I'd like us to build a small six-axis robot arm for tending moulding machines and machine tools. We'd sell it through dealers who build cells around it, about 1,500 a year. It carries 5 kg on the flange, gripper included, with the load's centre up to 100 mm ahead of the flange and 60 mm to the side. Reach is 810 mm from the base axis to the wrist centre. Axis speeds, base to flange, are 200, 200, 260, 360, 360 and 450 degrees a second. The base must cover the full circle, ±180. The shoulder needs 180 degrees in all and the elbow 250, so it can work behind itself. The wrist needs ±180 roll, ±100 bend and ±360 at the flange. Repeatability should be ±0.1 mm.

Two people and a small hoist set it up, so keep it under 110 kg and within 480 x 450 mm on the table. Dealers' tables have three M12 threads: one 155 mm ahead of the base axis, two 80 behind it and 180 to each side. Two 10 mm pins stand 80 behind and 157 to each side. The tables take 1,500 N m of tilt and 500 N m of twist in an emergency stop. Coolant gets everywhere, so IP67. The flange is ISO 9409-1-40-4-M6. Our existing cabinet supplies 230 V drives and a 24 V stop circuit, and wants positions over RS-422. The arm must hold still when power fails and still know where it is afterwards.

Dealers want twelve signals and 8 bar air on the upper arm. Include a suction gripper with its valves for flat mouldings, 300 to 400 mm long and up to 0.5 kg, working through the whole flange travel. We machine, cut gears, grind and assemble here. Around us are foundries, forges, sheet-metal and extrusion shops, moulders, heat treaters, platers, and electronics and cable houses.

# The design

## What each joint must hold

The worst hold is the arm stretched out level. I estimate 17 kg for the lower arm, 19 kg for the upper arm and 3 kg for the wrist. At the shoulder that gives 9.81 x (17 x 0.20 + 19 x 0.44 + 3 x 0.74 + 5 x 0.905), about 182 N m, or 185 with the valves. At the wrist bend, the load's centre lies 176 mm from the axis: 49 N x 0.176 m = 8.6 N m. The drive of axis 6 reacts on the same joint, so the axis 5 motor must hold up to 49 x (0.165 + 0.060) = 11 N m.

| Axis | Ratio | Motor rpm at full speed | Hold, N m | Drive rated / peak, N m |
|---|---|---|---|---|
| 1 | 90.7 | 3,020 | 0 | 250 / 470 |
| 2 | 90.7 | 3,020 | 185 | 250 / 470 |
| 3 | 100 | 4,330 | 53 | 92 / 200 |
| 4 | 41.6 | 2,500 | 9 | 22 / 45 |
| 5 | 27 | 1,800 with axis 4 | 11 | 12 / 20 |
| 6 | 27 | 3,825 with axes 4 and 5 | 3 | 6 / 10 |

All motors may run to 5,000 rpm. The controller limits their current to what teeth and bearings carry.

## Where the motors and cables go

| Choice | Taken | Set aside | Why |
|---|---|---|---|
| Axes 1 and 2 | Two spur stages round a hollow axle | Coaxial reducer and motor | The motor would block the 40 mm cable bore |
| Elbow motor | Near the shoulder, with a belt | At the elbow | 1.7 kg moved 282 mm saves 4.7 N m at the shoulder |
| Wrist motors | Beside the elbow, with belts and concentric shafts | In the wrist | 2.3 kg moved 380 mm saves 8.6 N m, and no wire crosses the wrist |
| Elbow support | One crossed roller bearing | A fork with two bearings | The far side stays free for cables |

The single elbow bearing is strong enough. If it took all 470 N m of axis 1 as a tilting moment, the load would be 2 x 470 / 0.085 = 11 kN, against 29.5 kN static.

## Taking the play out of the gears

Ordinary backlash would use up the repeatability at this reach. The final pairs of axes 1 and 2 therefore have teeth tapered 0.75 degrees a flank. A ball plunger pushes the floating intermediate shaft along until both flanks touch; each millimetre takes up 0.026 mm. The final pair of axis 4 and the wrist's spur gears use tapered teeth set by shims. Each bevel gear has a shim behind it.

At 470 N m the final wheel carries 470 / 0.0893 = 5.3 kN on a 26 mm face. With a form factor of about 0.3, root stress is 5,300 / (26 x 1.5 x 0.3), about 450 MPa. That calls for case-hardened teeth.

The elbow has a size 32 strain wave set, 80 to 1, behind a 30/24 belt stage.

## Stopping a joint that turns a full circle

A fixed stop cannot allow 360 degrees, because stop and lug have width. The axis 1 stop is a steel shoe with a polyurethane-sleeved pin, sliding 28 degrees each way in an arc of the base. Ribs under the gearbox push it along, and it catches the axis 2 degrees past each end. Axes 2, 3 and 5 have polyurethane buffers. Axes 4 and 6 have no hard stop.

## From the axle to the table

Eight M8 screws on a 54 mm circle hold each axle. Against the iron base, 25 kN each gives 8 x 25 x 0.12 x 27 = 650 N m of grip. On the aluminium lower arm I hold them to 15 kN, which puts 217 MPa under the heads. Grip is then 390 N m. Above that the arm slips 0.015 mm before its four 5 mm dowels bear, which is about 0.4 mm at the wrist. The joint needs a friction shim, which isn't in the model yet.

At 1,500 N m of tilt, the front M12 bolt sees 1,500 / 0.235 = 6.4 kN.

## Materials and how 1,500 sets a year are made

| Pieces | Material | Process | What it asks of the shape |
|---|---|---|---|
| Base, gear housing, tilt housing | Ductile iron | Sand cast, machined | Cores with openings, 2 mm stock |
| Lower arm, console, lids of axes 1 and 2, wrist halves, small covers | Aluminium A356 | Gravity die cast, machined | 1.2 degrees of draft |
| Upper arm housing, axis 4 gearbox, two large covers | Aluminium A356 | Sand cast, machined | Draft, bosses run into the walls |
| Spur gears | 16MnCr5 | Turned, hobbed, case-hardened, ground seats | Run-out for the hob |
| Bevel gears | 16MnCr5 | Turned, teeth milled, case-hardened, bore ground | Stub teeth |
| Axles, shafts without teeth, flange | 42CrMo4 | Mostly turned and ground | Stepped seats |
| Motor plates, stop shoe | S235, zinc plated | Laser cut, drilled | Flat outlines |
| Connector, floor, user and valve plates | Aluminium 5052 | Laser cut | Flat outlines |
| Gaskets | Nitrile, 1 mm | Die cut | Squeezed to 0.8 mm |

Iron suits the gear housing because it grows with the steel bearing cups. An aluminium seat of 100 mm outgrows its cup by 0.055 mm over 50 K, more than the 0.04 mm press.

Motors with resolvers and spring brakes, bearings, seals, belts, pulleys, the strain wave set, valves and the rotary union are bought.

## Cables, position and air

The harness climbs through both hollow axles, crosses to the console and enters the upper arm along axis 3. It is clamped on each side of a joint and twists between the clamps. It carries the twelve signals and a 6 mm air hose.

A board in the base reads six resolvers and reports over RS-422. A lithium battery keeps its turn counts. A button releases the brakes by hand. It frees all six at once, and the arm would drop on anyone under it: a safe release is still missed. A selector must let it free one axis at a time, with the arm propped first, as the shoulder alone still drops it; how the cabinet's 24 V then still lifts all six together has to be worked out.

Two suction lines reach the gripper through a rotary union, so flange travel does not wind them up.

## Assembly and service

The two gear trains are closed in their housing on the bench, and the gearbox is bolted to the base. Lower arm, upper arm unit, elbow drive, console and wrist follow, then harness and covers. Tapered gears mesh from the side, so each axle goes in together with its intermediate shaft. The wrist comes off whole once its oil is drained, its four bolts are undone and the ejector's two air hoses unplugged. A hatch opens the frame's cable room with both motors in place.

## Check against the brief

| Target | Verdict |
|---|---|
| 5 kg at the stated offset | Holding met on estimated masses at axes 2, 3, 4 and 6; not shown at axis 5, where 11 of 12 N m leave 1 N m for the tilting part's own weight, still to be worked out; fast moves to be tested |
| 810 mm reach | Met: 70 + 360 + 380 |
| Axis speeds | Motor speed met; torque above 3,000 rpm to be tested |
| Travel | Met: ±180, 200, 280, ±200, ±115, ±400 degrees |
| ±0.1 mm | To be tested, once the lower arm's joint and the plungers are mended |
| Under 110 kg | Met by estimate: 99 kg with valves and tool; lifting eyes for the hoist are still missing |
| 480 x 450 mm | Met: 430 x 404 |
| Table pattern, tool flange | Met in place and size; two round H7 holes may jam on table pins 314 mm apart, so one must become a slot |
| Table loads in an emergency stop | To be tested; braking may exceed the driven 470 N m, so the brake of axis 1 must slip below 500 / 90.7 = 5.5 N m, and the tilt has to be worked out |
| IP67 | To be tested, after the axle feet are sealed |
| Hold and position without power | Battery keeps the turn counts, but for how long must be worked out from the board's draw; brakes to be tested, at 185 / 90.7 = 2.0 N m on axis 2 |
| Signals and air | Met without the gripper: twelve wires, fittings for 10 bar. With it, its valves take the only socket and air outlet. A Y-lead and an air tee with a longer supply hose, packed with the gripper, pass on the air and the 12 - 4 = 8 signals left; whether dealers need all twelve beside the gripper is a question for the buyer |
| 0.5 kg moulding | 27 N of suction at 60 kPa against 5 N of weight; fast swings to be tested |
| Gripper through the flange travel | Met at the flange by the union with the wrist straight; at 115 degrees of bend the 260 mm bar strikes the wrist unless it lies crosswise. With the gripper on, the controller ends the bend at 100 degrees, all the brief asks: the bar's tip then passes 91 x sin 100° - 130 x sin 10° = 67 mm from the arm's axis, 3 mm outside the wrist's collar, to be tested at speed and with a 400 mm moulding on the cups. Missed on one side of the bend: there the ejector's hoses loop about 84 mm from that axis, in the bar's way. A path that clears the bar and still follows the 400 degrees of axis 4 has to be worked out. The hoses across axes 4 and 5 to be tested |
| Existing cabinet | Met for 230 V motors and RS-422; the 24 V brakes suit it as drawn, but their feed with the selector is still open |

Weak spots still open:

- At the elbow the harness twists 140 degrees each way over 296 mm. It is a wearing part, and its life is to be tested.
- The bevel teeth are milled to form, so they will run less exactly than generated, lapped ones. Their error at the flange has to be measured.
- The aluminium gearbox lids lose their press on the bearing cups at about 36 K of warming. Only the preload then holds the cups. Iron lids would cure it, once their added mass is worked out.
- The axle feet seat metal to metal without a gasket. Each needs an O-ring before the water test.
- No winding thermistors are wired. The buyer must say whether the cabinet's drives guard the windings by current.
- At peak torque the taper of the final teeth thrusts back with 5,300 x tan 0.75° = 69 N, more than the ball plunger's 40 N. The intermediate shaft may then back off 0.3 mm, which opens 0.008 mm at the teeth and about 0.07 mm at full reach. A plunger of more than 69 N must replace it.
- Elbow peaks of 200 N m exceed the strain wave set's rated 118 N m and must stay short; its maker's limit for repeated peaks is still to be compared.

The model below still lacks the brake selector, the lower arm's friction shim, O-rings at the axle feet, plungers of more than 69 N, a slot for one table pin, lifting eyes, ejector hoses clear of the bar, and the gripper's Y-lead, air tee and longer supply hose. I won't release it without them.

design.py (build123d, millimetres) builds the pieces and their assembly, and ends with product, the parts list, where each made piece names the folder of its shop programs. Its other words: bodies: what moves as one, the first standing still; joins: how the copies of a body hold; joints: a tree, each at 0 in the pose drawn; flexible: thin and springy; couples: gears, screws, belts and cables; followers: pushed along until they touch; order: each copy with the way it comes from, and how far; show: about six seconds of the product at work; stands: false if it is held, hung or bolted down; mounted: what a wall, door or bench holds; pushed: stays until it is moved on; yearly: how many are made in a year; spec: the ratings, loads, sizes and flows of such a product; drives: what moves each axis; tools: tool points with their payload; harnesses: wires and cables with their ends, holds and runs, cut to length; tolerances: datums, sizes and fits that matter, by piece. Part 1 of 5:

FILE: design.py
"""Compact six-axis industrial arm, 5 kg payload and 810 mm reach, with the valve block and suction tool of a moulding cell."""

import functools
import math
from collections import defaultdict
from typing import NamedTuple

from build123d import *


class Turned(NamedTuple):
    """A round piece along z: (diameter, z where it ends) for each step outside and inside."""
    start: float
    outer: tuple
    bore: tuple = ()
    chamfer: float = 0.5


class Teeth(NamedTuple):
    """Spur teeth. Tapered ones grow thicker toward +z by that angle a flank, and have their nominal thickness at the datum."""
    module: float
    count: int
    z0: float
    z1: float
    shift: float = 0
    taper: float = 0
    datum: float = 0

    def thinning(self, z):
        return BACKLASH - 2 * math.tan(math.radians(self.taper)) * (z - self.datum)

    @property
    def tip(self):
        return self.module * (self.count + 2 + 2 * self.shift)


class Bevel(NamedTuple):
    """A straight bevel gear under its apex; back and hub_end are measured from the apex, and thick widens the teeth, times the module."""
    module: float
    count: int
    mate: int
    face: float
    bore: float
    back: float
    hub: float = 0
    hub_end: float = 0
    thick: float = 0


class Servo(NamedTuple):
    square: float
    length: float
    flange: float
    pilot: float
    circle: float
    screw: int
    shaft: float
    shaft_length: float
    socket: float = 0


class Belt(NamedTuple):
    pitch: float
    width: float
    teeth: int
    back: float
    land: float
    tooth: tuple
    groove: tuple
    face: float
    rim: float
    hub_length: float
    screw: int


def polar(radius, angle, centre=(0, 0)):
    return (centre[0] + radius * math.cos(math.radians(angle)), centre[1] + radius * math.sin(math.radians(angle)))


def ring(diameter, count, first=0, centre=(0, 0)):
    return [polar(diameter / 2, first + 360 * k / count, centre) for k in range(count)]


def both(*points):
    """The points and their mirror images across the x axis."""
    return [(x, side * y) for x, y in points for side in (1, -1)]


def abreast(*points):
    """The points and their mirror images across the y axis."""
    return [(side * x, y) for x, y in points for side in (1, -1)]


def corners(x0, y0, x1, y1, r):
    return [(x1 - r, y0 + r, r), (x1 - r, y1 - r, r), (x0 + r, y1 - r, r), (x0 + r, y0 + r, r)]


def heading(a, b):
    return math.degrees(math.atan2(b[1] - a[1], b[0] - a[0]))


def centres(a, b):
    return a.module * (a.count + b.count) / 2


def countershaft(motor, from_axle, from_motor, hand):
    """Where an intermediate shaft meshes with both the wheel at the origin and the motor's pinion."""
    span = math.hypot(*motor)
    swing = math.acos((from_axle**2 + span**2 - from_motor**2) / (2 * from_axle * span))
    return polar(from_axle, heading((0, 0), motor) + hand * math.degrees(swing))


# ---- Axes
SHOULDER_HEIGHT, SHOULDER_OFFSET = 352, 70
LOWER_ARM_LENGTH, UPPER_ARM_LENGTH, FLANGE_DISTANCE = 360, 380, 65
POSE = (0, 8, 36, 78, 75, 43)
RANGES = ((-180, 180), (-90, 110), (-230, 50), (-200, 200), (-115, 115), (-400, 400))
SPEEDS = (200, 200, 260, 360, 360, 450)
PAYLOAD_KG = 5

# ---- Shop standards
ORIGIN = [(0, 0)]
DRAFT = 1.2
SHUT_OFF = 3  # the draft of a face that runs on to where the die's halves shut on each other
STOCK = 2  # on cast faces that are machined
PRESS = 0.04  # shaft over hole; half of it up to 10 mm
HUB_PRESS = 0.025  # the same for the thin hardened hubs of the wrist
TIGHT = 0.01  # the same for the rings of ball bearings: journals k5, seats N7
SLIP = 0.04  # pilot under hole
BACKLASH = 0.005  # off each tooth, in a mesh that has been set
PRESSURE_ANGLE = 20
PITCH = {3: 0.5, 4: 0.7, 5: 0.8, 6: 1, 8: 1.25, 10: 1, 12: 1.75, 16: 1.5, 20: 1.5}  # plugs, plungers and glands have fine threads
CLEAR = {3: 3.4, 4: 4.5, 5: 5.5, 6: 6.6, 8: 9, 12: 13}
SINK = {3: 6.5, 4: 8, 5: 9.5, 6: 11}
CAP_HEAD = {3: (5.5, 2.5), 4: (7, 3), 5: (8.5, 4), 6: (10, 5), 8: (13, 6), 12: (18, 10)}  # ISO 4762: head, key
BUTTON_HEAD = {5: (9.5, 2.75, 3)}  # ISO 7380: head, its height, key
DOWEL, DOWEL_LENGTH = 5, 12
DOWEL_SLIP = 0.03  # a piece that goes on over pressed dowels has its holes reamed so much larger
DIAMOND_LAND, DIAMOND_WIDTH = 0.3, 0.8  # times its diameter: a diamond pin bears on two lands, and is relieved toward the round dowel or pilot
DIAMOND_FIT = 0.01  # its shank (m6) is so much over size, and its head (g6) so much under
DOWEL_ZONE, LID_DOWEL_ZONE = 0.025, 0.04  # tolerances of position within a pattern of dowel holes
SLAB, PLATE, SHEET, STRIP = 15.88, 4.76, 3.04, 0.76
EDGE_BREAK = 0.3  # cut edges that a hand meets are broken so far on the mill, or tumbled; they are drawn square
MARK_DEPTH = 0.8  # a pair of V notches lines up at the zero of each axis
GASKET, SQUEEZED = 1, 0.8

# ---- Bought units
BEARINGS = {"32914": (70, 100, 20), "6910": (50, 72, 12), "6808": (40, 52, 7), "6903": (17, 30, 7), "6902": (15, 28, 7),
            "6001": (12, 28, 8), "6901": (12, 24, 6), "608": (8, 22, 7), "698": (8, 19, 6)}
OPEN_BEARINGS = ("6808", "6903", "6901", "608")  # the wrist's oil runs through them
NEEDLES = {"HK1516": (15, 21, 16), "HK1512": (15, 21, 12)}  # DIN 618
SEALS = {"Axle seal": (68, 90, 10), "Tube seal": (55, 75, 8), "Trunnion seal": (45, 52, 4), "Sleeve seal": (40, 52, 7), "Flange seal": (20, 30, 5),
         "Drive shaft seal": (15, 24, 5), "Inner shaft seal": (8, 12, 3)}
SHIMS = {"Axle shim": (90, 100), "Tube shim": (50, 62), "Trunnion shim": (46, 52), "Input bearing shim": (20, 28), "Wave generator shim": (12, 18),
         "Axis 4 mesh shim": (15, 19), "Axis 5 pinion shim": (15, 21), "Axis 6 pinion shim": (8, 14), "Bevel shim": (12, 20), "Idler shim": (8, 12),
         "Axis 5 wheel shim": (33, 40), "Axis 6 wheel shim": (12, 16), "Flange shim": (17, 24)}
SHIM = 0.5  # picked from 0.1 to 1 in steps of 0.05, to set each preload, end play and mesh
MAIN_MOTOR = Servo(80, 146, 8, 70, 90, 6, 19, 17, socket=9)
ELBOW_MOTOR = Servo(60, 118, 7, 50, 70, 4, 14, 30)
ROLL_MOTOR = Servo(55, 105, 7, 40, 63, 4, 15, 14, socket=9)
WRIST_MOTOR = Servo(55, 105, 7, 40, 63, 4, 8, 32)
PILOT_HEIGHT, O_RING_CORD = 3, 1.5
O_RINGS = {MAIN_MOTOR.pilot: O_RING_CORD, ROLL_MOTOR.pilot: O_RING_CORD}  # bore: cord
PILOT_PLAY = 0.4  # a geared motor is pushed across until its pinion has no play, then screwed down
MOTOR_BOX, MOTOR_BOX_OUT, MOTOR_MOUTH = (30, 32, 34), 54, 104  # terminal box of the main motors, its offset, its M23 socket behind the flange
MOTOR_PLUG, PLUG_THREAD = (26, 58), 20
SMALL_SOCKETS = {"motor": (-8, 3), "feedback": (7, 4)}  # Micro-Fit sockets of the small motors: place, and poles in each of two rows
HTD5 = Belt(5, 15, 140, 1.17, 0.57, ((0.6, 1.9), (1.4, 1), (1.8, 0)), (3.2, 2.2), 17, 1.5, 8, 4)
HTD3 = Belt(3, 9, 80, 0.8, 0.38, ((0.35, 1.15), (0.85, 0.55), (1.1, 0)), (2, 1.3), 10.3, 1.2, 7.5, 3)
PULLEYS = {"Elbow pulley": (HTD5, 30, 12, 32), "Elbow motor pulley": (HTD5, 24, 14, 28), "Axis 5 pulley": (HTD3, 54, 15, 30),
           "Axis 6 pulley": (HTD3, 54, 8, 22), "Wrist motor pulley": (HTD3, 18, 8, 21)}  # belt, teeth, bore, hub
KEYS, KEY_LENGTH = {12: (4, 2.5), 14: (5, 3)}, 16  # DIN 6885 A: width and depth in the shaft, for each shaft
PULLEY_KEY = 9  # from the hub's end to the middle of the key
CLAMP_SLIT, CLAMP_LEVEL, CLAMP_SCREW = 0.8, 3.3, 12  # the wrist's pulleys have slit clamp hubs
PLUNGER, PLUNGER_BALL, PLUNGER_GAP = (10, 19), 6, 0.3  # its ball has 2.5 of stroke, and is screwed in to this gap
TIE_MOUNT = (14, 20, 7)
STOP_PIN, STOP_SLEEVE, SHOE_SLEEVE = 16, (15.5, 22, 35), (15.5, 22, 20)  # a steel pin with a polyurethane tube stretched over it

# ---- Base
BASE_RADIUS, BASE_SHOULDER, BASE_RING, BASE_TOP, BASE_WALL = 164, 90, 108, 112, 9
BASE_CEILING, BASE_RECESS = 90, 4
BOX_FRONT, BOX_BACK, CHEEK_TIP, BOX_HALF, BOX_TOP, BAY_HALF = -112, -203, -252, 104, 131, 88
CHEEK_SLOPE = ((-204, BOX_TOP), (-240, 82), (CHEEK_TIP, 35))
FOOT_HOLES, FOOT_RADIUS, FOOT_HEIGHT, FOOT_BOLT = [(155, 0), *both((-80, 180))], 22, 30, (12, 50)
WASHERS = {"Foot washer": (13, 24, 2.5), "Earth washer": (6.4, 18, 1.6), "Flange washer": (5.3, 15, 1.2), "Idler washer": (5.3, 10, 1)}
FOOT_GRIP = FOOT_HEIGHT + WASHERS["Foot washer"][2]
GUIDE_HOLES = both((-80, 157))  # 10 H7, for two pins in the table that locate the robot
BOND_ANGLE, BOND_HEIGHT = -83, 16  # the screw for the cell's earth strap
WINDOW = corners(-70, 24, 70, 104, 10)
PANEL = corners(-84, 10, 84, 120, 6)
PANEL_SCREWS = abreast((77, 30), (77, 100), (30, 113), (30, 17))
POWER_AT, SIGNAL_AT, USER_AT, AIR_AT, BUTTON_AT, EARTH_AT = (-22, 48), (48, 46), (48, 78), (0, 84), (-30, 84), (-58, 84)
M12_SOCKET = (19, 3, 16, 8, (12, 13))  # hexagon, thread in the plate, barrel
POWER_CUTOUT, POWER_FLANGE = (65, 35), (93, 43)  # heavy-duty connector, size 10 B
POWER_SCREWS = [(POWER_AT[0] + x, POWER_AT[1] + y) for x, y in both(*abreast((41.5, 16)))]
FLOOR_LEDGE, FLOOR_LIP = 10, 9
FLOOR_OUTLINE = [(0, 0, 158), (-140, 119, -20), (-189, 89, 10), (-189, -89, 10), (-140, -119, -20), (0, 0, 158), (141, -42, 12), (155, 0, -27), (141, 42, 12)]
FLOOR_SCREWS = [(119, 0), *both(*(polar(149, a) for a in (21, 49, 77, 105, 133)), (-143, 90), (-188, 88), (-190, 39))]
BASE_RIBS = both(*(polar(147, a) for a in (35, 85, 130)))
# Board and battery come out through the window, with the connector plate laid aside on its service loop
BOARD_SIZE, BOARD_AT, BOARD_LEVEL = (130, 60, 1.6), (-157, 0), 114
BOARD_HOLES = both((-60, 25), (0, 25), (60, 25))
BATTERY, BATTERY_AT, STRAP_WIDTH, STRAP_SPAN = (54, 36, 19), (-150, -40), 20, 60
STRAP_STUD = (4, 10)
BASE_TIE = (-72, 0)

# ---- Gear trains of axes 1 and 2
# The final teeth are tapered: a plunger pushes the floating intermediate shaft along until both flanks touch
FINAL_TEETH, COUNTER_PINION = Teeth(1.5, 119, 1, 27, -0.3, 0.75, 14), Teeth(1.5, 13, 1, 27, 0.3, -0.75, 14)
COUNTER_TEETH, MOTOR_TEETH = Teeth(1, 109, 29, 39, -0.4), Teeth(1, 11, 1, 12, 0.4)
TRAIN_CEILING, TRAIN_BEARING, TRAIN_MOTOR, TRAIN_END = 42, 46, 58, 80
LID_THICK, LID_BOSS, LID_END, SKIRT_RADIUS = 12, 62, 34, 97
AXLE_BORE, AXLE_BOLTS, AXLE_DOWELS, WHEEL_BOLTS = 40, ring(54, 8, 22.5), ring(54, 4), ring(96, 8)
AXLE_JOURNAL, JOURNAL_12, JOURNAL_8, NEEDLE_JOURNAL, WHEEL_SEAT, PINION_SHANK = 70 + PRESS, 12 + TIGHT, 8 + TIGHT, 15 - TIGHT, 16, MAIN_MOTOR.socket + PRESS / 2
AXLE_END, SEAL_SHOULDER = SEALS["Axle seal"][0], 88
AXLE_TRACK = AXLE_END - SLIP  # seal track and pilot: the cones pass over it freely
AXLE_MIDDLE = ((AXLE_TRACK, -20), (AXLE_JOURNAL, 0), (78, 2), (112, 10), (80 - SLIP, 19), (78, TRAIN_BEARING), (AXLE_JOURNAL, TRAIN_BEARING + 20))
AXLE_1 = Turned(-42, (*AXLE_MIDDLE, (AXLE_TRACK, TRAIN_END)), ((AXLE_BORE, TRAIN_END),), 1)
AXLE_2 = Turned(-LID_END, (*AXLE_MIDDLE, (AXLE_TRACK, 88)), ((AXLE_BORE, 88),), 1)
FINAL_WHEEL = Turned(FINAL_TEETH.z0, ((FINAL_TEETH.tip, FINAL_TEETH.z1),), ((156, 10), (80, 18), (156, FINAL_TEETH.z1)))
COUNTER_SHAFT = Turned(-16, ((NEEDLE_JOURNAL, COUNTER_PINION.z0), (COUNTER_PINION.tip, COUNTER_PINION.z1), (WHEEL_SEAT + PRESS, 39), (NEEDLE_JOURNAL, 53.5)), chamfer=0.3)
COUNTER_FLOAT = 1
COUNTER_WHEEL = Turned(COUNTER_PINION.z1, ((18.6, 28), (30, 29), (COUNTER_TEETH.tip, 39)), ((WHEEL_SEAT, 39),), 0.3)
MOTOR_PINION = Turned(-13, ((PINION_SHANK, 1), (MOTOR_TEETH.tip, 12)), chamfer=0.3)

# ---- Frame
FRAME_BOTTOM, FRAME_TOP, FRAME_RADIUS, FRAME_STEP = 150, 260, 110, (72, 201)
FRAME_FACE, FRAME_PARTING, COLLAR_RADIUS = 54, 2, 80
MOTOR_1_AT, MOTOR_1_TURN = (-22, 157), 180
MOTOR_2_AT, MOTOR_2_TURN = (72, -135), -65
COUNTER_1_AT = countershaft(MOTOR_1_AT, centres(FINAL_TEETH, COUNTER_PINION), centres(COUNTER_TEETH, MOTOR_TEETH), 1)
COUNTER_2_AT = countershaft(MOTOR_2_AT, centres(FINAL_TEETH, COUNTER_PINION), centres(COUNTER_TEETH, MOTOR_TEETH), 1)
DUCT_AT, DUCT = (-75, -96), 36
LEAD_AT = polar(MOTOR_BOX_OUT, MOTOR_2_TURN, MOTOR_2_AT)
CASE_1 = [(0, 0, FRAME_RADIUS), (*MOTOR_1_AT, 58)]
CHAMBER_1 = [(0, 0, 95), (*MOTOR_1_AT, 28), (*COUNTER_1_AT, 59)]
CASE_2 = [(159, -12, -42), (92, 27, 24), (0, 0, FRAME_RADIUS), (*DUCT_AT, 36), (-8, -152, -28), (74, -135, 52), (*LEAD_AT, 16), (67, -85, 67)]
CHAMBER_2 = [(0, 0, 95), (*MOTOR_2_AT, 22), (*COUNTER_2_AT, 58)]
ANVIL, ANVIL_END = [(-14, -102, 13), (18.2, -104.2, 5.8), (5.5, -88.6, 5.8)], 162  # the ledge that the front damper of axis 2 lands flat on
OIL_LINK, BLEED_LEVEL = (78, 38), 64  # axis 1's chamber is filled through axis 2's, until oil shows at the plug beside its upper bearing
DRAIN_1 = (MOTOR_1_AT[0], MOTOR_1_AT[1] + 16)
LID_1_SCREWS = [*(polar(102.5, a) for a in (28, -12, -58, -102, -146, 172)), (-93, 60), (-77, 140), (-60, 188), (8, 196), (43, 128)]
LID_1_DOWELS = [polar(102.5, -80), (-27, 204)]
LID_2_SCREWS = [*(polar(102.5, a) for a in (10, 55, 100, 145, 190)), (-40, -112), (28, -143), (52, -166), (112, -135)]
LID_2_DOWELS = [polar(102.5, 42), polar(102.5, 208)]
FRAME_COVER_SCREWS = [(107, 34), *(polar(102.5, a) for a in (74, 122, 168)), (-52, -121), (70, -178), (120, -106)]
FRAME_COVER_END, FRAME_HUMP_END, FRAME_COVER_GRIP, COVER_WALL = 59, 116, 35, 4
FRAME_HUMP = [(0, 0, 107), (-20, 82, 23), (-20, -82, 23)]
FRAME_TIE, FRAME_POST, FRAME_TIE_LEVEL = (66, -124), (8, -90), 22
COVER_GLAND = (-70, -28)
HATCH, HATCH_LEVEL, HATCH_RIM = [(0, 0, 82), (-2, 65, 18), (-2, -65, 18)], 1.5 - FRAME_HUMP_END, 12  # opens the cable room with both motors in place
HATCH_SCREWS = both(polar(76.5, 21), polar(76.5, 62), (-11.5, 73), (-14.5, 25))
# The stop of axis 1 floats in an arc of the base, where two ribs of the lid push it along: the axis is caught 2 degrees past each end of its range.
STOP_RADIUS, STOP_MIDDLE, STOP_FLOAT, STOP_RIBS = 76.5, heading(COUNTER_1_AT, (0, 0)), 28, 14
SHOE_SPAN, SHOE_WIDTH, SHOE_PLAY, SHOE_DEPTH = 16, 22, 0.3, 12  # the stop's shoe reaches under the rib that pushes it, and so cannot tip
ZERO_ANGLE = -50  # at zero, the screw in the lid's skirt stands over the base's notch

# ---- Lower arm and console: x forward, y along the arm, z toward the long cover
ARM_OUTLINE = [(0, 0, 70), (564, 180, -521), (0, LOWER_ARM_LENGTH, 70)]
ARM_HUB, ARM_BEAM, ARM_RIM, ARM_COVER_END, ARM_BLOCK, ARM_WALL = 30, 82, 170, 206, 176, 7
ARM_FLOOR = 44
ARM_COVER_SCREWS = [*(polar(62.5, a) for a in (-30, -90, -150)), (45, 80), (35.5, 180), (45, 280), (-62.5, 60), (-62.5, 195), (-62.5, 290),
                    *(polar(62.5, a, (0, LOWER_ARM_LENGTH)) for a in (22.5, 82.5, 142.5))]
ELBOW = (0, LOWER_ARM_LENGTH)
ARM_POST, ARM_POST_LEVEL = (-50, 86), 74
DAMPER, DAMPER_SCREWS = (44, 24, 20), abreast((12, 0))
LIMITER = Turned(0, ((6, 6), (9, 7)), ((4.3, 7),), 0.2)  # the screws clamp through steel
ELBOW_STOP, ELBOW_STOP_DEPTH, ELBOW_STOP_LENGTH = (-2.5, 196), 22, 70  # the upper arm meets it 1.5 degrees past each end of its range
BRIDGE_AT, BRIDGE_NOSE, BRIDGE_HOLE = (-37, 150), (-1, 164), 23
BRIDGE = [(*BRIDGE_AT, 29.5), (*BRIDGE_NOSE, 15)]  # its square front is cut back to pass the gear housing with the damper squeezed
BRIDGE_SCREWS, BRIDGE_BOLT, BRIDGE_DOWELS = ring(33, 4, 45, BRIDGE_AT), (3.5, 161.5), [(-57, 150), (-8, 161)]
CONSOLE_OUTLINE = [(*BRIDGE_AT, 30), (*BRIDGE_NOSE, 15.5), (18, 205, -24), (*ELBOW, 50)]
CONSOLE_BACK, CONSOLE_RIM, CONSOLE_END, CONSOLE_WALL = -80, -102, -114, 5
CONSOLE_SCREWS = [(BRIDGE_NOSE[0] + 7, BRIDGE_NOSE[1]), (-54, 205), (-48, 290), (16, 285), polar(43, 30, ELBOW), polar(43, 130, ELBOW)]
CONSOLE_TIE, CONSOLE_TIE_LEVEL = (-30, 200), -88
SLEEVE = Turned(-88, ((52, -85), (40 + 2 * PRESS, -64)), ((33, -64),), 1)

# ---- Elbow drive: size 32 strain wave set, 80 to 1, and a bolted crossed roller bearing.
ELBOW_PAD, ROLLER_LEVEL, SPLINE_LEVEL, ELBOW_MOTOR_LEVEL, ELBOW_PULLEY_LEVEL = 78, 93, 134, 165, 170
ROLLER_BEARING, ROLLER_PITCH = (55, 120, 15), 85
ROLLER_INNER_BOLTS, ROLLER_OUTER_BOLTS = ring(65, 8), ring(105, 8)
SPLINE, SPLINE_WIDTH, SPLINE_PITCH, CUP_DEPTH, CUP_BOSS = 110, 14, 81.3, 24, 7
SPLINE_BOLTS, CUP_BOLTS, HUB_DOWELS = ring(100, 12, 7.5), ring(40, 8, 22.5), both((0, 25))
SPLINE_SEAT, ELBOW_PLAY = 6, 0.02  # both seats are finish-milled in one set-up, as they are too wide for the boring head
ELBOW_HUB = Turned(74, ((40 - SLIP, ELBOW_PAD), (80, ROLLER_LEVEL), (55 - SLIP, 107), (52, 110), (26 - SLIP, 116)), ((15, 110), (19 - TIGHT, 116)))
GENERATOR_LENGTH, KEY_LEVEL = 20.2, 144
INPUT_BEARING = SPLINE_LEVEL + GENERATOR_LENGTH + SHIM
INPUT_SHAFT = Turned(110, ((JOURNAL_8, 116), (11, 126), (18, SPLINE_LEVEL), (14 - TIGHT, 154), (JOURNAL_12, 197)))
INPUT_CAP = Turned(145, ((116, 155), (44, 167)), ((SPLINE + SLIP, 148), (86, 150), (34, 155), (28 - TIGHT, INPUT_BEARING + 8 + SHIM), (23, 167)))
ELBOW_MOTOR_X, ELBOW_PLATE_SCREWS = 2, [(-52, 24), (44, 36), (29, 122)]
ELBOW_PLATE = [(-52, 24, 8), (43.5, 36, 7.5), (65, 88, -32), (28, 123, 7.5), (-24, 108, 6)]

# ---- Upper arm: x to the left, y up, z along the arm
HOUSING = corners(-76, -98, 76, 98, 38)
HOUSING_BACK, HOUSING_FRONT, HOUSING_WALL, HOUSING_TOP, NECK_END = -46, 105, 5, 98, 220
HOUSING_SCREWS, HOUSING_DOWELS = both(*abreast((66, 52))), [(66, 40), (-66, -40)]
# z, half width, top, bottom, corner radius
NOSE_ROWS = [(103, 73, 95, -95, 35), (124, 72, 90, -94, 38), (146, 68, 79, -89, 45), (161, 62.5, 70, -76, 51), (176, 59, 62, -60, 56), (194, 57.5, 58, -57.5, 56), (208, 56.7, 56.9, -56.7, 55.3), (222, 56, 56, -56, 54.6)]
TAIL_ROWS = [(-44, 76, 98, -98, 38), (-74, 74, 95, -94, 38), (-97, 69, 85, -82, 38), (-112, 58, 60, -62, 36), (-121, 40, 34, -36, 26), (-125, 18, 13, -15, 11)]
TAIL_ROOM = [(-43, 71.5, 93.5, -93.5, 34), (-73, 69.5, 90.5, -89.5, 34), (-94, 64.5, 81, -78, 34), (-108, 54, 57, -59, 32), (-116.5, 37, 32, -34, 24), (-120, 17, 12, -14, 10)]
NOSE_SCREW_LEVEL, TAIL_SCREW_LEVEL = 125, -58
ROLL_TEETH, ROLL_PINION = Teeth(1, 90, 120, 132, -0.3, 1, 129), Teeth(1, 12, 119, 133, 0.3, -1, 129)  # two shims move the pinion's shaft until the play is gone
ROLL_COUNTER = Teeth(1, 61, 109, 117, -0.4)
ROLL_MOTOR_AT = (14, -58)
ROLL_COUNTER_AT = countershaft(ROLL_MOTOR_AT, centres(ROLL_TEETH, ROLL_PINION), centres(ROLL_COUNTER, MOTOR_TEETH), -1)
ROLL_CHAMBER, ROLL_FLOOR = [(0, 0, 49.5), (*ROLL_COUNTER_AT, 33.5), (*ROLL_MOTOR_AT, 14)], 136
TUBE_BEARINGS = (138, 196)
TUBE = Turned(128, ((50 - SLIP, 137), (50 + TIGHT, 208), (55, 222), (128, 232), (40 - SLIP, 260)), ((24, 253), (28 - TIGHT, 260)))
TUBE_BOLTS, WRIST_DOWEL = ring(37, 6, 45), (0, 50)
ROLL_WHEEL = Turned(120, ((ROLL_TEETH.tip, 132), (58, 137.5)), ((24, 128), (50, 137.5)))
ROLL_SHAFT = Turned(99, ((JOURNAL_8, HOUSING_FRONT), (10 + PRESS / 2, ROLL_PINION.z0), (ROLL_PINION.tip, ROLL_PINION.z1), (10, ROLL_FLOOR + 2), (JOURNAL_8, 144)), chamfer=0.3)
ROLL_COUNTER_WHEEL = Turned(106, ((20, 109), (ROLL_COUNTER.tip, 117), (16, ROLL_PINION.z0)), ((10, ROLL_PINION.z0),))
ROLL_LID, ROLL_LID_BACK = corners(-58, -87, 58, 58, 20), 93
ROLL_LID_SCREWS, ROLL_LID_DOWELS = [*abreast((44, 44), (54, 6)), (-44, -77), (49, -62)], [(-25, 50), (44, -74)]
POSTS, POST = [(48, 20), (42, -14)], (10, 40)  # two steel standoffs for each wrist motor's plate
MOTOR_PLATE = [(52, -17, 7), (51.5, 79, 6), (7, 79, 6), (7, 32, 6), (9, 12, -14), (30, -17, 7)]
WRIST_MOTOR_X, BELT_TRAVEL = 29, (-2, 4)  # the plate slides 4 in to take its belt, and 2 out
OUTER_SHAFT, INNER_SHAFT = (15 + TIGHT, 9.6, 70, 274.5), (8, 49, 286)
END_PLAY = 0.02  # of the inner shaft, between its pinion and its pulley
OUTER_TAIL = 15 - TIGHT  # behind its front bearing the shaft slides through the rear one and the seal
BUSHES, BUSH_LENGTH = {"Front bush": (8, 10, 14), "Rear bush": (8, 12, 14.5)}, 10  # bore, seat, collar
PULLEY_5_LEVEL, PULLEY_6_LEVEL = 91, 48.8
TIE_POST_AT, TIE_POST = (-39, 11), (7, 60)
USER_PANEL, USER_WINDOW, USER_SCREWS = corners(-36, 68, 36, 102, 4), corners(-25, 74, 25, 96, 6), abreast((31, 85))
USER_SOCKET_AT, AIR_OUTLET_AT = abreast((13, 85))

# ---- Wrist half: x along the arm from the wrist centre, z outward along axis 5
EAR_RADIUS, SLOT_HALF, WRIST_SIDE, WRIST_COVER_END = 48, 34, 48, 66
WRIST_BACK, WRIST_COLLAR, WRIST_BOLT_SEAT = -148, 64, -130
WRIST_BOLTS = abreast(polar(57.5, 12))
# The teeth are tapered: a shim under the idler, and one under the wheel, take the play out of the two meshes
TILT_TEETH, IDLER_TEETH, CROSS_TEETH = Teeth(1, 72, 49 + SHIM, 57, 0, -2, 54), Teeth(1, 36, 50, 58, 0, 2, 54), Teeth(1, 16, 49, 58, 0, -2, 54)
IDLER_AT = (-centres(TILT_TEETH, IDLER_TEETH), 0)
CROSS_AT = (IDLER_AT[0] - centres(IDLER_TEETH, CROSS_TEETH), 0)
BEVEL_ROOM = (33, 29)
HALF_SCREWS, HALF_DOWELS, HALF_GRIP = [(-70, 39), (-120, 42)], both((-100, 39)), 20
WRIST_COVER = [(0, 0, 47), (*CROSS_AT, 27)]
WRIST_COVER_SCREWS = [*both(polar(42.5, 45), (-38, 32)), (-101, 0)]
WRIST_PLUG_AT, OIL_WAYS = (-86, 16), both((-68, 18))  # the ways lead from the bevel room to the spur gears
WRIST_DAMPER, WRIST_DAMPER_AT, WRIST_DAMPER_PROUD = (8, 8), 44, 1.5  # buttons in the tilt housing's nose
GEAR_BORE = JOURNAL_12 - HUB_PRESS
BEVEL_TIP, BEVEL_ROOT = 0.8, 1.05  # stub teeth, times the module
BEVELS = {"pinion 5": Bevel(2, 15, 30, 6, OUTER_SHAFT[0] - HUB_PRESS, 31.5, 21, 40 - SHIM, 0.1), "wheel 5": Bevel(2, 30, 15, 6, GEAR_BORE, 22, 20, 29 - SHIM, -0.1),
          "pinion 6": Bevel(1.5, 12, 24, 4.5, 8 - PRESS / 2, 19, 14, 24.5 - SHIM - END_PLAY, 0.15), "wheel 6": Bevel(1.5, 24, 12, 4.5, GEAR_BORE, 15, 20, 29 - SHIM, -0.15),
          "mitre": Bevel(2, 18, 18, 7.5, GEAR_BORE, 21, 20, 27 - SHIM)}
CROSS_SHAFT = Turned(14, ((JOURNAL_12, 47), (13.4, 49), (CROSS_TEETH.tip, 58)), chamfer=0.3)
CROSS_SPACER, MITRE_SPACER = Turned(0, ((15, 6),), ((12.1, 6),), 0.2), Turned(0, ((15, 10),), ((12.1, 10),), 0.2)
# Both meshes push the idler outward: its lip lies under the bearing, and a washer and screw clamp the inner ring on its shim.
IDLER_SEAT, IDLER_SCREW = IDLER_TEETH.z0, (5, 8)
IDLER = Turned(49, ((28, IDLER_SEAT), (IDLER_TEETH.tip, IDLER_TEETH.z1)), ((19, IDLER_SEAT), (22 - TIGHT, IDLER_TEETH.z1)), 0.3)
IDLER_PIN = Turned(38, ((8 + PRESS / 2, WRIST_SIDE - SHIM), (11, IDLER_SEAT - SHIM), (JOURNAL_8, 56)), chamfer=0.3)
TILT_WHEEL = Turned(46, ((16 - SLIP, TILT_TEETH.z0), (TILT_TEETH.tip, 57)), ((8, 57),), 0.3)
SPIN_WHEEL = Turned(TILT_TEETH.z0, ((TILT_TEETH.tip, 57), (24, 59)), ((GEAR_BORE, 59),), 0.3)
MITRE_SHAFT = Turned(12, ((JOURNAL_12, 59),), chamfer=0.3)
CIRCLIP, CIRCLIP_LEVEL = (25.2, 1.2), 33  # DIN 472, 24 mm: takes the mitre gear's thrust
TILT_BOLTS = ring(28, 6)
TILT_RADIUS, TILT_NOSE, TILT_FACE, TRUNNION = 33, 32, 50, ((45, 39), (40 + TIGHT, 49))
CARTRIDGE_SEAT = 42  # the mitre gears go in through it
CARTRIDGE = Turned(27, ((CARTRIDGE_SEAT - SLIP, TILT_FACE), (64, 54)), ((30 - TIGHT, 34), (26, 41), (30 - TIGHT, 54)))
CARTRIDGE_BOLTS = ring(57, 6, 30)
TOOL_FLANGE = Turned(14, ((JOURNAL_12, 27), (17 + TIGHT, 48 + SHIM), (20, 56), (50, FLANGE_DISTANCE)), ((0, 61), (25, FLANGE_DISTANCE)))  # ISO 9409-1-40-4-M6
FLANGE_BOLTS, FLANGE_DOWEL = ring(40, 4, 45), [(20, 0)]

# ---- Valve block and tool
VALVE_PLATE, VALVE_PLATE_SCREWS = corners(-36, -44, 36, 66, 4), abreast((30, -30), (30, 52))
VALVE_BLOCK, VALVE_BLOCK_SCREWS = (46, 108, 22), [(0, -37), (0, 59)]
EJECTOR, EJECTOR_AT, EJECTOR_SCREWS = (62, 38, 18), -76, both((-80, 15))
TOOL_BAR, CUP_SPAN, SUCTION_CUP = (260, 16, 12.7), 236, (20, 24)
FITTING = (8, 16)  # M5 push-in fitting for 4 mm hose
# A rotary union leads the two suction lines through the 800 degrees of axis 6.
UNION_LENGTH, UNION_INLETS, UNION_OUTLETS = 26, (78, 102), (110, 70)
UNION_ROTOR = Turned(-3.5, ((25 - SLIP, 0), (50, 2), (48, 16), (50, UNION_LENGTH)))
UNION_STATOR = Turned(2.05, ((64, 15.95),), ((48.06, 15.95),))

# ---- Link frames
SIDEWAYS, LENGTHWAYS, FLIP = Location(Plane.XZ), Location(Plane.YZ), Rot(180, 0, 0)
TRAIN_1 = Plane.XY.offset(FRAME_BOTTOM)
TRAIN_2 = Plane((SHOULDER_OFFSET, FRAME_FACE, SHOULDER_HEIGHT), (1, 0, 0), (0, -1, 0))
ROOF = Plane((0, 0, 0), (-1, 0, 0), (0, 1, 0))
FRAME = Rot(0, 0, POSE[0])
SHOULDER_FRAME = FRAME * Pos(SHOULDER_OFFSET, 0, SHOULDER_HEIGHT) * Rot(0, POSE[1], 0)
ELBOW_FRAME = SHOULDER_FRAME * Pos(0, 0, LOWER_ARM_LENGTH) * Rot(0, POSE[2], 0)
WRIST_FRAME = ELBOW_FRAME * Pos(UPPER_ARM_LENGTH, 0, 0) * Rot(POSE[3], 0, 0)
TILT_FRAME = WRIST_FRAME * Rot(0, POSE[4], 0)
LOWER, UPPER, TILT = SHOULDER_FRAME * SIDEWAYS, ELBOW_FRAME * LENGTHWAYS, TILT_FRAME * SIDEWAYS
HALF_5, HALF_6 = WRIST_FRAME * FLIP * SIDEWAYS, WRIST_FRAME * SIDEWAYS
FLANGE = TILT_FRAME * LENGTHWAYS * Rot(0, 0, POSE[5])
# The dampers land on the frame one degree past each end of axis 2, on levers of 80 and 86
DAMPER_SEATS = [Plane((64, 56, 80), (0, 0, 1), (*polar(1, -30), 0)), Plane((-66, ARM_POST[1], 56), (0, 0, 1), (-1, 0, 0))]
DAMPER_PAD, DAMPER_PAD_TOP = [(54, 47, 7), (70, 70, 4), (49, 84, 4)], 104


# ======== Features


class Level(NamedTuple):
    """A face at z over a plane, which looks to the plane's upper side (1) or lower side (-1)."""
    z: float
    side: int
    plane: Plane

    def at(self, point):
        return Location(self.plane) * Pos(*point, self.z) * (Location() if self.side > 0 else FLIP)


def top(z, plane=Plane.XY):
    return Level(z, 1, plane)


def under(z, plane=Plane.XY):
    return Level(z, -1, plane)


class Flat(NamedTuple):
    """A milled face; all that stands on it within the window (x0, y0, x1, y1) goes."""
    level: Level
    window: tuple = (-500, -500, 500, 500)
    high: float = 12


class Pocket(NamedTuple):
    """A milled pocket with its floor on the level."""
    level: Level
    outline: list
    high: float


class Holes(NamedTuple):
    """Drilled holes. kind: plain, tapped or reamed. sink: diameter and height of a counterbore or spot face that ends on the level."""
    level: Level
    points: list
    d: float
    deep: float
    kind: str = "plain"
    sink: tuple = None


class Seat(NamedTuple):
    """A stepped bore: (diameter, depth) for each step; the diameters in fits are fine-bored, with a lead-in."""
    level: Level
    at: tuple
    steps: tuple
    fits: tuple = ()
    high: float = 0


class Stub(NamedTuple):
    """A stepped journal that ends on the level: (diameter, depth) for each step."""
    level: Level
    steps: tuple


class Groove(NamedTuple):
    """What a disc cutter takes from a bore, from the level up: a circlip's groove, or a seat behind a shoulder."""
    level: Level
    at: tuple
    d: float
    width: float
    cutter: float


class Mark(NamedTuple):
    """A V notch from a to b."""
    level: Level
    a: tuple
    b: tuple


def zero_mark(level, inner, outer, angle, centre=(0, 0)):
    return Mark(level, polar(inner, angle, centre), polar(outer, angle, centre))


def keyway(shaft, z):
    """The seat of a parallel key, on the +x side of a shaft along z."""
    width, depth = KEYS[shaft]
    return Pocket(top(shaft / 2 - depth, Plane.YZ), [(0, z + side * (KEY_LENGTH - width) / 2, width / 2) for side in (1, -1)], depth)


def arc_band(radius, middle, span, half):
    """The outline of a curved slot with round ends, which lie span degrees to each side."""
    return [(*polar(radius, middle - span), half + 0.05), (0, 0, radius + half), (*polar(radius, middle + span), half + 0.05), (0, 0, half + 0.1 - radius)]


def bearing_seat(level, at, steps, tight=1, by=TIGHT):
    """A seat whose first steps grip a bearing or seal."""
    steps = tuple((d - by * (k < tight), deep) for k, (d, deep) in enumerate(steps))
    return Seat(level, at, steps, tuple(d for d, _ in steps[:tight]))


def tapped(level, points, size, deep, sink=None):
    return Holes(level, points, size, deep, "tapped", sink)


def clearance(level, points, size, deep, sunk=0):
    return Holes(level, points, CLEAR[size], deep, "plain", (SINK[size], sunk) if sunk else None)


def wells(level, points, diameter, high):
    """Counterbores or spot faces for holes that are drilled from the other side."""
    return Holes(level, points, 0, 0, sink=(diameter, high))


def dowelled(level, points, play=0):
    return Holes(level, points, DOWEL + play, DOWEL_LENGTH / 2 + 0.5, "reamed")


def grown(circles, by):
    return [(x, y, r + by) for x, y, r in circles]


def shifted(points, by):
    return [(x + by[0], y + by[1]) for x, y in points]


def motor_bolts(motor, at, turn=0):
    return ring(motor.circle, 4, 45 + turn, at)


def motor_seat(level, motor, at, turn, wall):
    """Pilot, O-ring recess, shaft hole and threads for a motor."""
    steps = ((motor.pilot + 4, 0.8 * O_RING_CORD), (motor.pilot + PILOT_PLAY, PILOT_HEIGHT + 1), (motor.shaft + 5, wall + 2))
    return [Seat(level, at, steps), tapped(level, motor_bolts(motor, at, turn), motor.screw, wall - 5.5)]


def loop(circles, grow=0):
    """The face inside a band that runs anticlockwise round the circles (x, y, r); a negative radius is a hollow bend."""
    circles = [(Vector(x, y), r + grow) for x, y, r in circles]
    normals = []
    for (a, ra), (b, rb) in zip(circles, circles[1:] + circles[:1]):
        normals.append(heading(tuple(a), tuple(b)) - math.degrees(math.acos((ra - rb) / (b - a).length)))
    edges = []
    for k, (centre, r) in enumerate(circles):
        start, end = normals[k - 1], normals[k]
        sweep = (end - start) % 360 if r > 0 else -((start - end) % 360)
        arc = [centre + Vector(polar(r, start + sweep * part)) for part in (0, 0.5, 1)]
        after, after_r = circles[(k + 1) % len(circles)]
        edges += [Edge.make_three_point_arc(*arc), Edge.make_line(arc[2], after + Vector(polar(after_r, end)))]
    return Face(Wire(edges))


def pad(circles, z0, z1, edge=0, grow=0, draft=DRAFT, plane=Plane.XY):
    """A drafted extrusion of an outline, which narrows from z0 to z1 and has an edge radius there."""
    with BuildPart() as block:
        extrude(loop(circles, grow), amount=abs(z1 - z0), dir=(0, 0, 1), taper=draft)
        if edge:
            fillet(block.faces().sort_by(Axis.Z)[-1].edges(), edge)
    solid = block.solid() if z1 > z0 else block.solid().mirror(Plane.XY)
    return solid.moved(Location(plane.offset(z0)))


def section(points):
    """A face in the XZ plane through (x, z) or (x, z, corner radius)."""
    face = Face(Wire.make_polygon([(p[0], 0, p[1]) for p in points]))
    for x, z, radius in (p for p in points if len(p) == 3):
        face = face.fillet_2d(radius, [face.vertices().sort_by_distance((x, 0, z))[0]])
    return face


def spun(points, place=Location()):
    return Solid.revolve(section(points), 360, Axis.Z).moved(place)


def slab(points, half=300, place=Location()):
    """A side profile, extruded to both sides."""
    return Solid.extrude(section(points), (0, 2 * half, 0)).moved(place * Pos(0, -half, 0))


def bosses(points, radius, tip, root, plane=Plane.XY):
    """Drafted round bosses, of that radius at their tips."""
    wide = radius + abs(root - tip) * math.tan(math.radians(DRAFT))
    return [spun([(0, tip), (radius, tip), (wide, root), (0, root)], Location(plane) * Pos(*p)) for p in points]


def lugs(outline, points, radius, tip, root):
    """Drafted bosses, each of which flares into the nearest wall of the outline."""
    wall, solids = loop(outline).outer_wire(), []
    for p in points:
        gap, nearest, _ = wall.distance_to_with_closest_points(Vector(p))
        foot = (*polar(gap + 6, heading(p, tuple(nearest)), p), radius + (gap + 6) / 3)
        solids.append(pad([(*p, radius), foot], root, tip, grow=abs(tip - root) * SLOPE))
    return solids


def blend(builder, points, radius):
    """Rounds the edge nearest to each point, with those that run on from it."""
    edges = builder.edges()
    fillet([min(edges, key=lambda e: (e.position_at(0.5) - Vector(p)).length) for p in points], radius)


def flowing(rows, between=3):
    """A smooth loft through rounded rectangles, on curves that pass through the rows and never overshoot them."""
    steps = [math.dist(a[:4], b[:4]) for a, b in zip(rows, rows[1:])]
    rates = [[(v - u) / h for u, v in zip(a, b)] for a, b, h in zip(rows, rows[1:], steps)]
    slopes = [rates[0], *([2 * p * q / (p + q) if p * q > 0 else 0 for p, q in zip(a, b)] for a, b in zip(rates, rates[1:])), rates[-1]]
    fine = []
    for k, h in enumerate(steps):
        for t in (i / between for i in range(between)):
            fine.append([(1 + 2 * t) * (1 - t) ** 2 * a + t * (1 - t) ** 2 * h * p + t * t * (3 - 2 * t) * b + t * t * (t - 1) * h * q
                         for a, b, p, q in zip(rows[k], rows[k + 1], slopes[k], slopes[k + 1])])
    return Solid.make_loft([loop(corners(-half, low, half, high, r)).outer_wire().moved(Pos(0, 0, z)) for z, half, high, low, r in [*fine, rows[-1]]])


def drill_size(holes):
    return {"plain": holes.d, "tapped": round(holes.d - PITCH.get(holes.d, 0) + 0.01, 1), "reamed": round(holes.d - (0.2 if holes.d < 13 else 0.5), 1)}[holes.kind]


def drill_depth(holes):
    return holes.deep + {"plain": 0, "tapped": 2 * PITCH.get(holes.d, 0), "reamed": 1}[holes.kind]


def cutters(feature):
    """The solids that a machined feature takes away."""
    level = feature.level
    if isinstance(feature, Holes):
        r, core, end = feature.d / 2, drill_size(feature) / 2, -drill_depth(feature)
        mouth = [(0, feature.sink[1]), (feature.sink[0] / 2, feature.sink[1]), (feature.sink[0] / 2, 0)] if feature.sink else [(0, 0)]
        step = [(r, -feature.deep), (core, -feature.deep)] if core < r else []
        shank = [(r, 0), *step, (core, end), (0, end - 0.6 * core)] if r else [(0, 0)]
        return [spun(mouth + shank, level.at(p)) for p in feature.points]
    if isinstance(feature, Seat):
        points, z = [(0, feature.high)], feature.high
        for d, deep in feature.steps:
            points += [(d / 2 + 0.5, z), (d / 2, z - 0.5)] if d in feature.fits and z <= 0 else [(d / 2, z)]
            points.append((d / 2, z := -deep))
        return [spun([*points, (0, z)], level.at(feature.at))]
    if isinstance(feature, Stub):
        steps = tuple((d, -deep) for d, deep in feature.steps)
        (first, _), (last, floor) = steps[0], steps[-1]
        edge = [(d / 2, z) for (d, low), high in zip(steps, (-0.5, *(z for _, z in steps))) for z in (high, low)]
        return [spun([(first / 2 - 0.5, 0), *edge, (last / 2 + 4, floor), (last / 2 + 4, 0)], level.at((0, 0)))]
    if isinstance(feature, Groove):
        return [Solid.make_cylinder(feature.d / 2, feature.width).moved(level.at(feature.at))]
    if isinstance(feature, Mark):
        half, vee = math.dist(feature.a, feature.b) / 2, [(0, -MARK_DEPTH), (2 * MARK_DEPTH, MARK_DEPTH)]
        place = Location(level.plane.offset(level.z)) * Pos(*feature.a) * Rot(0, 0, heading(feature.a, feature.b)) * (Location() if level.side > 0 else FLIP)
        return [slab([*vee, (-2 * MARK_DEPTH, MARK_DEPTH)], half, place * Pos(half, 0) * Rot(0, 0, 90)), spun([*vee, (0, MARK_DEPTH)], place * Pos(0, 0, 0.03))]
    if isinstance(feature, Flat):
        x0, y0, x1, y1 = feature.window
        face = Face(Wire.make_polygon([(x0, y0), (x1, y0), (x1, y1), (x0, y1)]))
    else:
        face = loop(feature.outline)
    return [Solid.extrude(face, (0, 0, level.side * feature.high)).moved(Location(level.plane.offset(level.z)))]


def machine(features):
    """Cuts the features from the part that is being built."""
    for feature in features:
        add(cutters(feature), mode=Mode.SUBTRACT)


def contour(start, steps, size, outside):
    """(radius, z) along the steps of a turned piece, with a chamfer on each corner that stands out."""
    way, points, z = (1 if outside else -1), [], start
    for k, (d, end) in enumerate(steps):
        drops = [way * (d - steps[n][0]) / 2 if 0 <= n < len(steps) else math.inf for n in (k - 1, k + 1)]
        first, last = (min(size, (end - z) / 3) if drop > 2.5 * size and d else 0 for drop in drops)
        points += [(d / 2 - way * first, z), (d / 2, z + first)] if first else [(d / 2, z)]
        points += [(d / 2, end - last), (d / 2 - way * last, end)] if last else [(d / 2, end)]
        z = end
    return points


def half_section(piece):
    bore = piece.bore or ((0, piece.outer[-1][1]),)
    return section(contour(piece.start, piece.outer, piece.chamfer, True) + contour(piece.start, bore, piece.chamfer, False)[::-1])


def flank(module, count, shift, thinning, low=1.25, high=1.05):
    """(radius, half the tooth's angle) from root to tip of an involute tooth; low and high are its dedendum and addendum, times the module."""
    angle = math.radians(PRESSURE_ANGLE)
    pitch = module * count / 2
    base, root, tip = pitch * math.cos(angle), pitch - module * (low - shift), pitch + module * (high + shift)
    half = (module * (math.pi / 2 + 2 * shift * math.tan(angle)) - thinning) / (2 * pitch) + math.tan(angle) - angle
    start = max(base, root)
    radii = ([root] if root < start else []) + [start + part * (tip - start) for part in (0, 0.13, 0.33, 0.65, 1)]
    return [(r, math.degrees(half - math.tan(a) + a)) for r in radii for a in [math.acos(min(1, base / r))]]


def tooth_gap(module, count, shift, thinning, *depths):
    """The gap between two teeth, centred on +x."""
    left = [polar(r, 180 / count - half) for r, half in flank(module, count, shift, thinning, *depths)]
    right = [(x, -y) for x, y in left]
    edges = [Edge.make_line(right[0], left[0]), Edge.make_three_point_arc(left[-1], (left[-1][0] + module / 2, 0), right[-1])]
    for side in (left, right):
        edges += [Edge.make_spline(side[-5:])] + ([Edge.make_line(*side[:2])] if len(side) > 5 else [])
    return Wire(edges)


def hob(teeth):
    """Cuts spur teeth into the part that is being built; one tooth stands on +x."""
    ends = [tooth_gap(teeth.module, teeth.count, teeth.shift, teeth.thinning(z)).moved(Pos(0, 0, z)) for z in (teeth.z0 - 0.1, teeth.z1 + 0.1)]
    with PolarLocations(0, teeth.count, 180 / teeth.count):
        add(Solid.make_loft(ends, ruled=True), mode=Mode.SUBTRACT)


def turned(piece, features=(), teeth=None):
    with BuildPart() as part:
        revolve(half_section(piece), Axis.Z)
        machine(features)
        if teeth:
            hob(teeth)
    return part.part


def machined(casting, features):
    with BuildPart() as part:
        add(casting)
        machine(features)
    return part.part


def cup(outline, rim, end, edge, screws, boss, wall=COVER_WALL):
    """A cast cover, open at its rim, with a boss for each screw."""
    way = math.copysign(1, end - rim)
    with BuildPart() as room:
        add(pad(outline, rim - way * STOCK, end - way * wall, edge - wall, -wall))
        add(lugs(outline, screws, boss, rim - way * STOCK, end), mode=Mode.SUBTRACT)
    with BuildPart() as cover:
        add(pad(outline, rim - way * STOCK, end, edge))
        add(room.part, mode=Mode.SUBTRACT)
    return cover.part


def belt_span(belt, large, small):
    """The distance between two pulleys on which the belt is taut."""
    free = belt.pitch * (belt.teeth - (large + small) / 2)
    return (free + math.sqrt(free**2 - 2 * (belt.pitch * (large - small) / math.pi) ** 2)) / 4


ELBOW_SPAN = belt_span(HTD5, PULLEYS["Elbow pulley"][1], PULLEYS["Elbow motor pulley"][1])
WRIST_SPAN = belt_span(HTD3, PULLEYS["Axis 5 pulley"][1], PULLEYS["Wrist motor pulley"][1])
ELBOW_MOTOR_AT = (ELBOW_MOTOR_X, LOWER_ARM_LENGTH - math.sqrt(ELBOW_SPAN**2 - ELBOW_MOTOR_X**2))
WRIST_MOTORS_AT = abreast((WRIST_MOTOR_X, math.sqrt(WRIST_SPAN**2 - WRIST_MOTOR_X**2)))
MOTOR_PLATE_LEVEL = ROLL_LID_BACK - POST[1] - PLATE
SLOPE = math.tan(math.radians(DRAFT))


# ======== Castings

BOARD_BOSSES = [(BOARD_AT[0] + y, BOARD_AT[1] + x) for x, y in BOARD_HOLES]
STOP_ARC = arc_band(STOP_RADIUS, STOP_MIDDLE, STOP_FLOAT + SHOE_SPAN - 0.2, SHOE_WIDTH / 2 + SHOE_PLAY)
STOP_FLOOR = BASE_TOP - SHOE_DEPTH
BOND_SEAT = top(BASE_RADIUS - 2.5, Plane((0, 0, BOND_HEIGHT), (0, 0, 1), (*polar(1, BOND_ANGLE), 0)))
BASE_CUTS = [
    Flat(under(0)),
    Pocket(under(FLOOR_LEDGE), FLOOR_OUTLINE, FLOOR_LEDGE),
    tapped(under(FLOOR_LEDGE), FLOOR_SCREWS, 5, 9.5),
    Holes(under(0), GUIDE_HOLES, 10, 12, "reamed"),
    Seat(under(BASE_CEILING), (0, 0), ((76, 2),), high=1),
    tapped(under(BOARD_LEVEL), BOARD_BOSSES, 3, 8, sink=(12, 3)),
    tapped(under(BASE_CEILING - 8), [BASE_TIE], 4, 9, sink=(26, 3)),
    Flat(top(BASE_TOP), (BOX_FRONT + 2, -500, 500, 500), 3),
    Seat(top(BASE_TOP), (0, 0), ((AXLE_END, BASE_RECESS), (AXLE_BORE, 22)), (AXLE_END,)),
    clearance(top(BASE_TOP - BASE_RECESS), AXLE_BOLTS, 8, 17),
    dowelled(top(BASE_TOP - BASE_RECESS), AXLE_DOWELS, DOWEL_SLIP),
    Pocket(top(STOP_FLOOR), STOP_ARC, SHOE_DEPTH),
    zero_mark(top(BASE_TOP), SKIRT_RADIUS - 2, BASE_RING + 3, ZERO_ANGLE),
    tapped(BOND_SEAT, ORIGIN, 6, 8, sink=(19, 3)),
    Flat(under(BOX_BACK, Plane.YZ), (-BAY_HALF + 2, -500, BAY_HALF - 2, 500), 9),
    Pocket(under(BOX_BACK + 12, Plane.YZ), WINDOW, 12),
    tapped(under(BOX_BACK, Plane.YZ), PANEL_SCREWS, 4, 12),
]
FOOT_CUTS = [wells(top(FOOT_HEIGHT), FOOT_HOLES, 28, 4), wells(top(-0.5), FOOT_HOLES, CLEAR[12], FOOT_HEIGHT + 0.5)]

def base_casting():
    r, w, foot = BASE_RADIUS, BASE_WALL, FOOT_HEIGHT + STOCK
    nose = FOOT_HOLES[0]
    with BuildPart() as box:
        add(pad(corners(CHEEK_TIP - 30, -BOX_HALF, BOX_FRONT, BOX_HALF, 14), -STOCK, BOX_TOP + 10))
        slope = [(x, z, 14) for x, z in CHEEK_SLOPE]
        add(slab([(0, -STOCK), (0, BOX_TOP), *slope, (CHEEK_TIP - 1, -STOCK)]), mode=Mode.INTERSECT)
        crest = [f for f in box.faces() if abs(f.normal_at().Y) < 1e-3 and f.center().Z > 0 and f.center().X < BOX_FRONT - 10]
        fillet([e for f in crest for e in f.edges() if sum(e in g.edges() for g in crest) == 1 and e.center().Z > 0], 6)
        add(pad(corners(CHEEK_TIP - 40, -BAY_HALF - 3, BOX_BACK - 1, BAY_HALF + 3, 6), BOX_TOP + 1, -STOCK - 1), mode=Mode.SUBTRACT)  # bay for the plugs
    with BuildPart() as room:
        revolve(section([(0, -STOCK), (r - w, -STOCK), (r - w - 3, BASE_SHOULDER - w, 8), (BASE_RING - 12, BASE_CEILING), (0, BASE_CEILING)]), Axis.Z)
        add(pad(corners(BOX_BACK + 7, w - BOX_HALF, BOX_FRONT - w + 1, BOX_HALF - w, 9), -STOCK, BOX_TOP - w + 1, 4))
        add(pad([(*nose, 29), (nose[0] + 40, 0, 34)], -STOCK, BASE_TOP), mode=Mode.SUBTRACT)
        for x, y in BASE_RIBS:
            add(pad([(0.36 * x, 0.36 * y, 4.5), (1.08 * x, 1.08 * y, 4.5)], BASE_CEILING + 2, BASE_CEILING - 28, 2), mode=Mode.SUBTRACT)
        extrude((loop(FLOOR_OUTLINE, 5) - loop(FLOOR_OUTLINE, -FLOOR_LIP)).moved(Pos(0, 0, FLOOR_LEDGE - STOCK)), amount=14, dir=(0, 0, 1), mode=Mode.SUBTRACT)  # the gasket's land
        add(bosses(FLOOR_SCREWS, 7, FLOOR_LEDGE - STOCK - 0.5, FLOOR_LEDGE + 15), mode=Mode.SUBTRACT)
        add(bosses(BOARD_BOSSES, 3.6, BOARD_LEVEL - STOCK, BOX_TOP), mode=Mode.SUBTRACT)
        add(bosses([BASE_TIE], 12, BASE_CEILING - 8 - STOCK, BASE_TOP), mode=Mode.SUBTRACT)
    with BuildPart() as base:
        revolve(section([(0, -STOCK), (r, -STOCK), (r - 3, BASE_SHOULDER, 14), (BASE_RING + 2, BASE_SHOULDER + 8, 4), (BASE_RING + 1, BASE_TOP + STOCK, 3), (0, BASE_TOP + STOCK)]), Axis.Z)
        add(box.part)
        add(pad([(*nose, FOOT_RADIUS), (nose[0] - 40, 0, 42)], -STOCK, foot, 3))
        for x, y in FOOT_HOLES[1:]:
            add(pad([(x, y, FOOT_RADIUS), (x, y / 2, 62)], -STOCK, foot, 4))
        blend(base, [(x, 0.75 * y, foot) for x, y in FOOT_HOLES[1:]], 5)
        add(pad([(*nose, 20), (nose[0] + 40, 0, 27)], BASE_TOP, foot + 1, 4), mode=Mode.SUBTRACT)  # niche of the front bolt
        add(room.part, mode=Mode.SUBTRACT)
    return base.part


def make_base():
    return machined(base_casting(), BASE_CUTS + FOOT_CUTS)
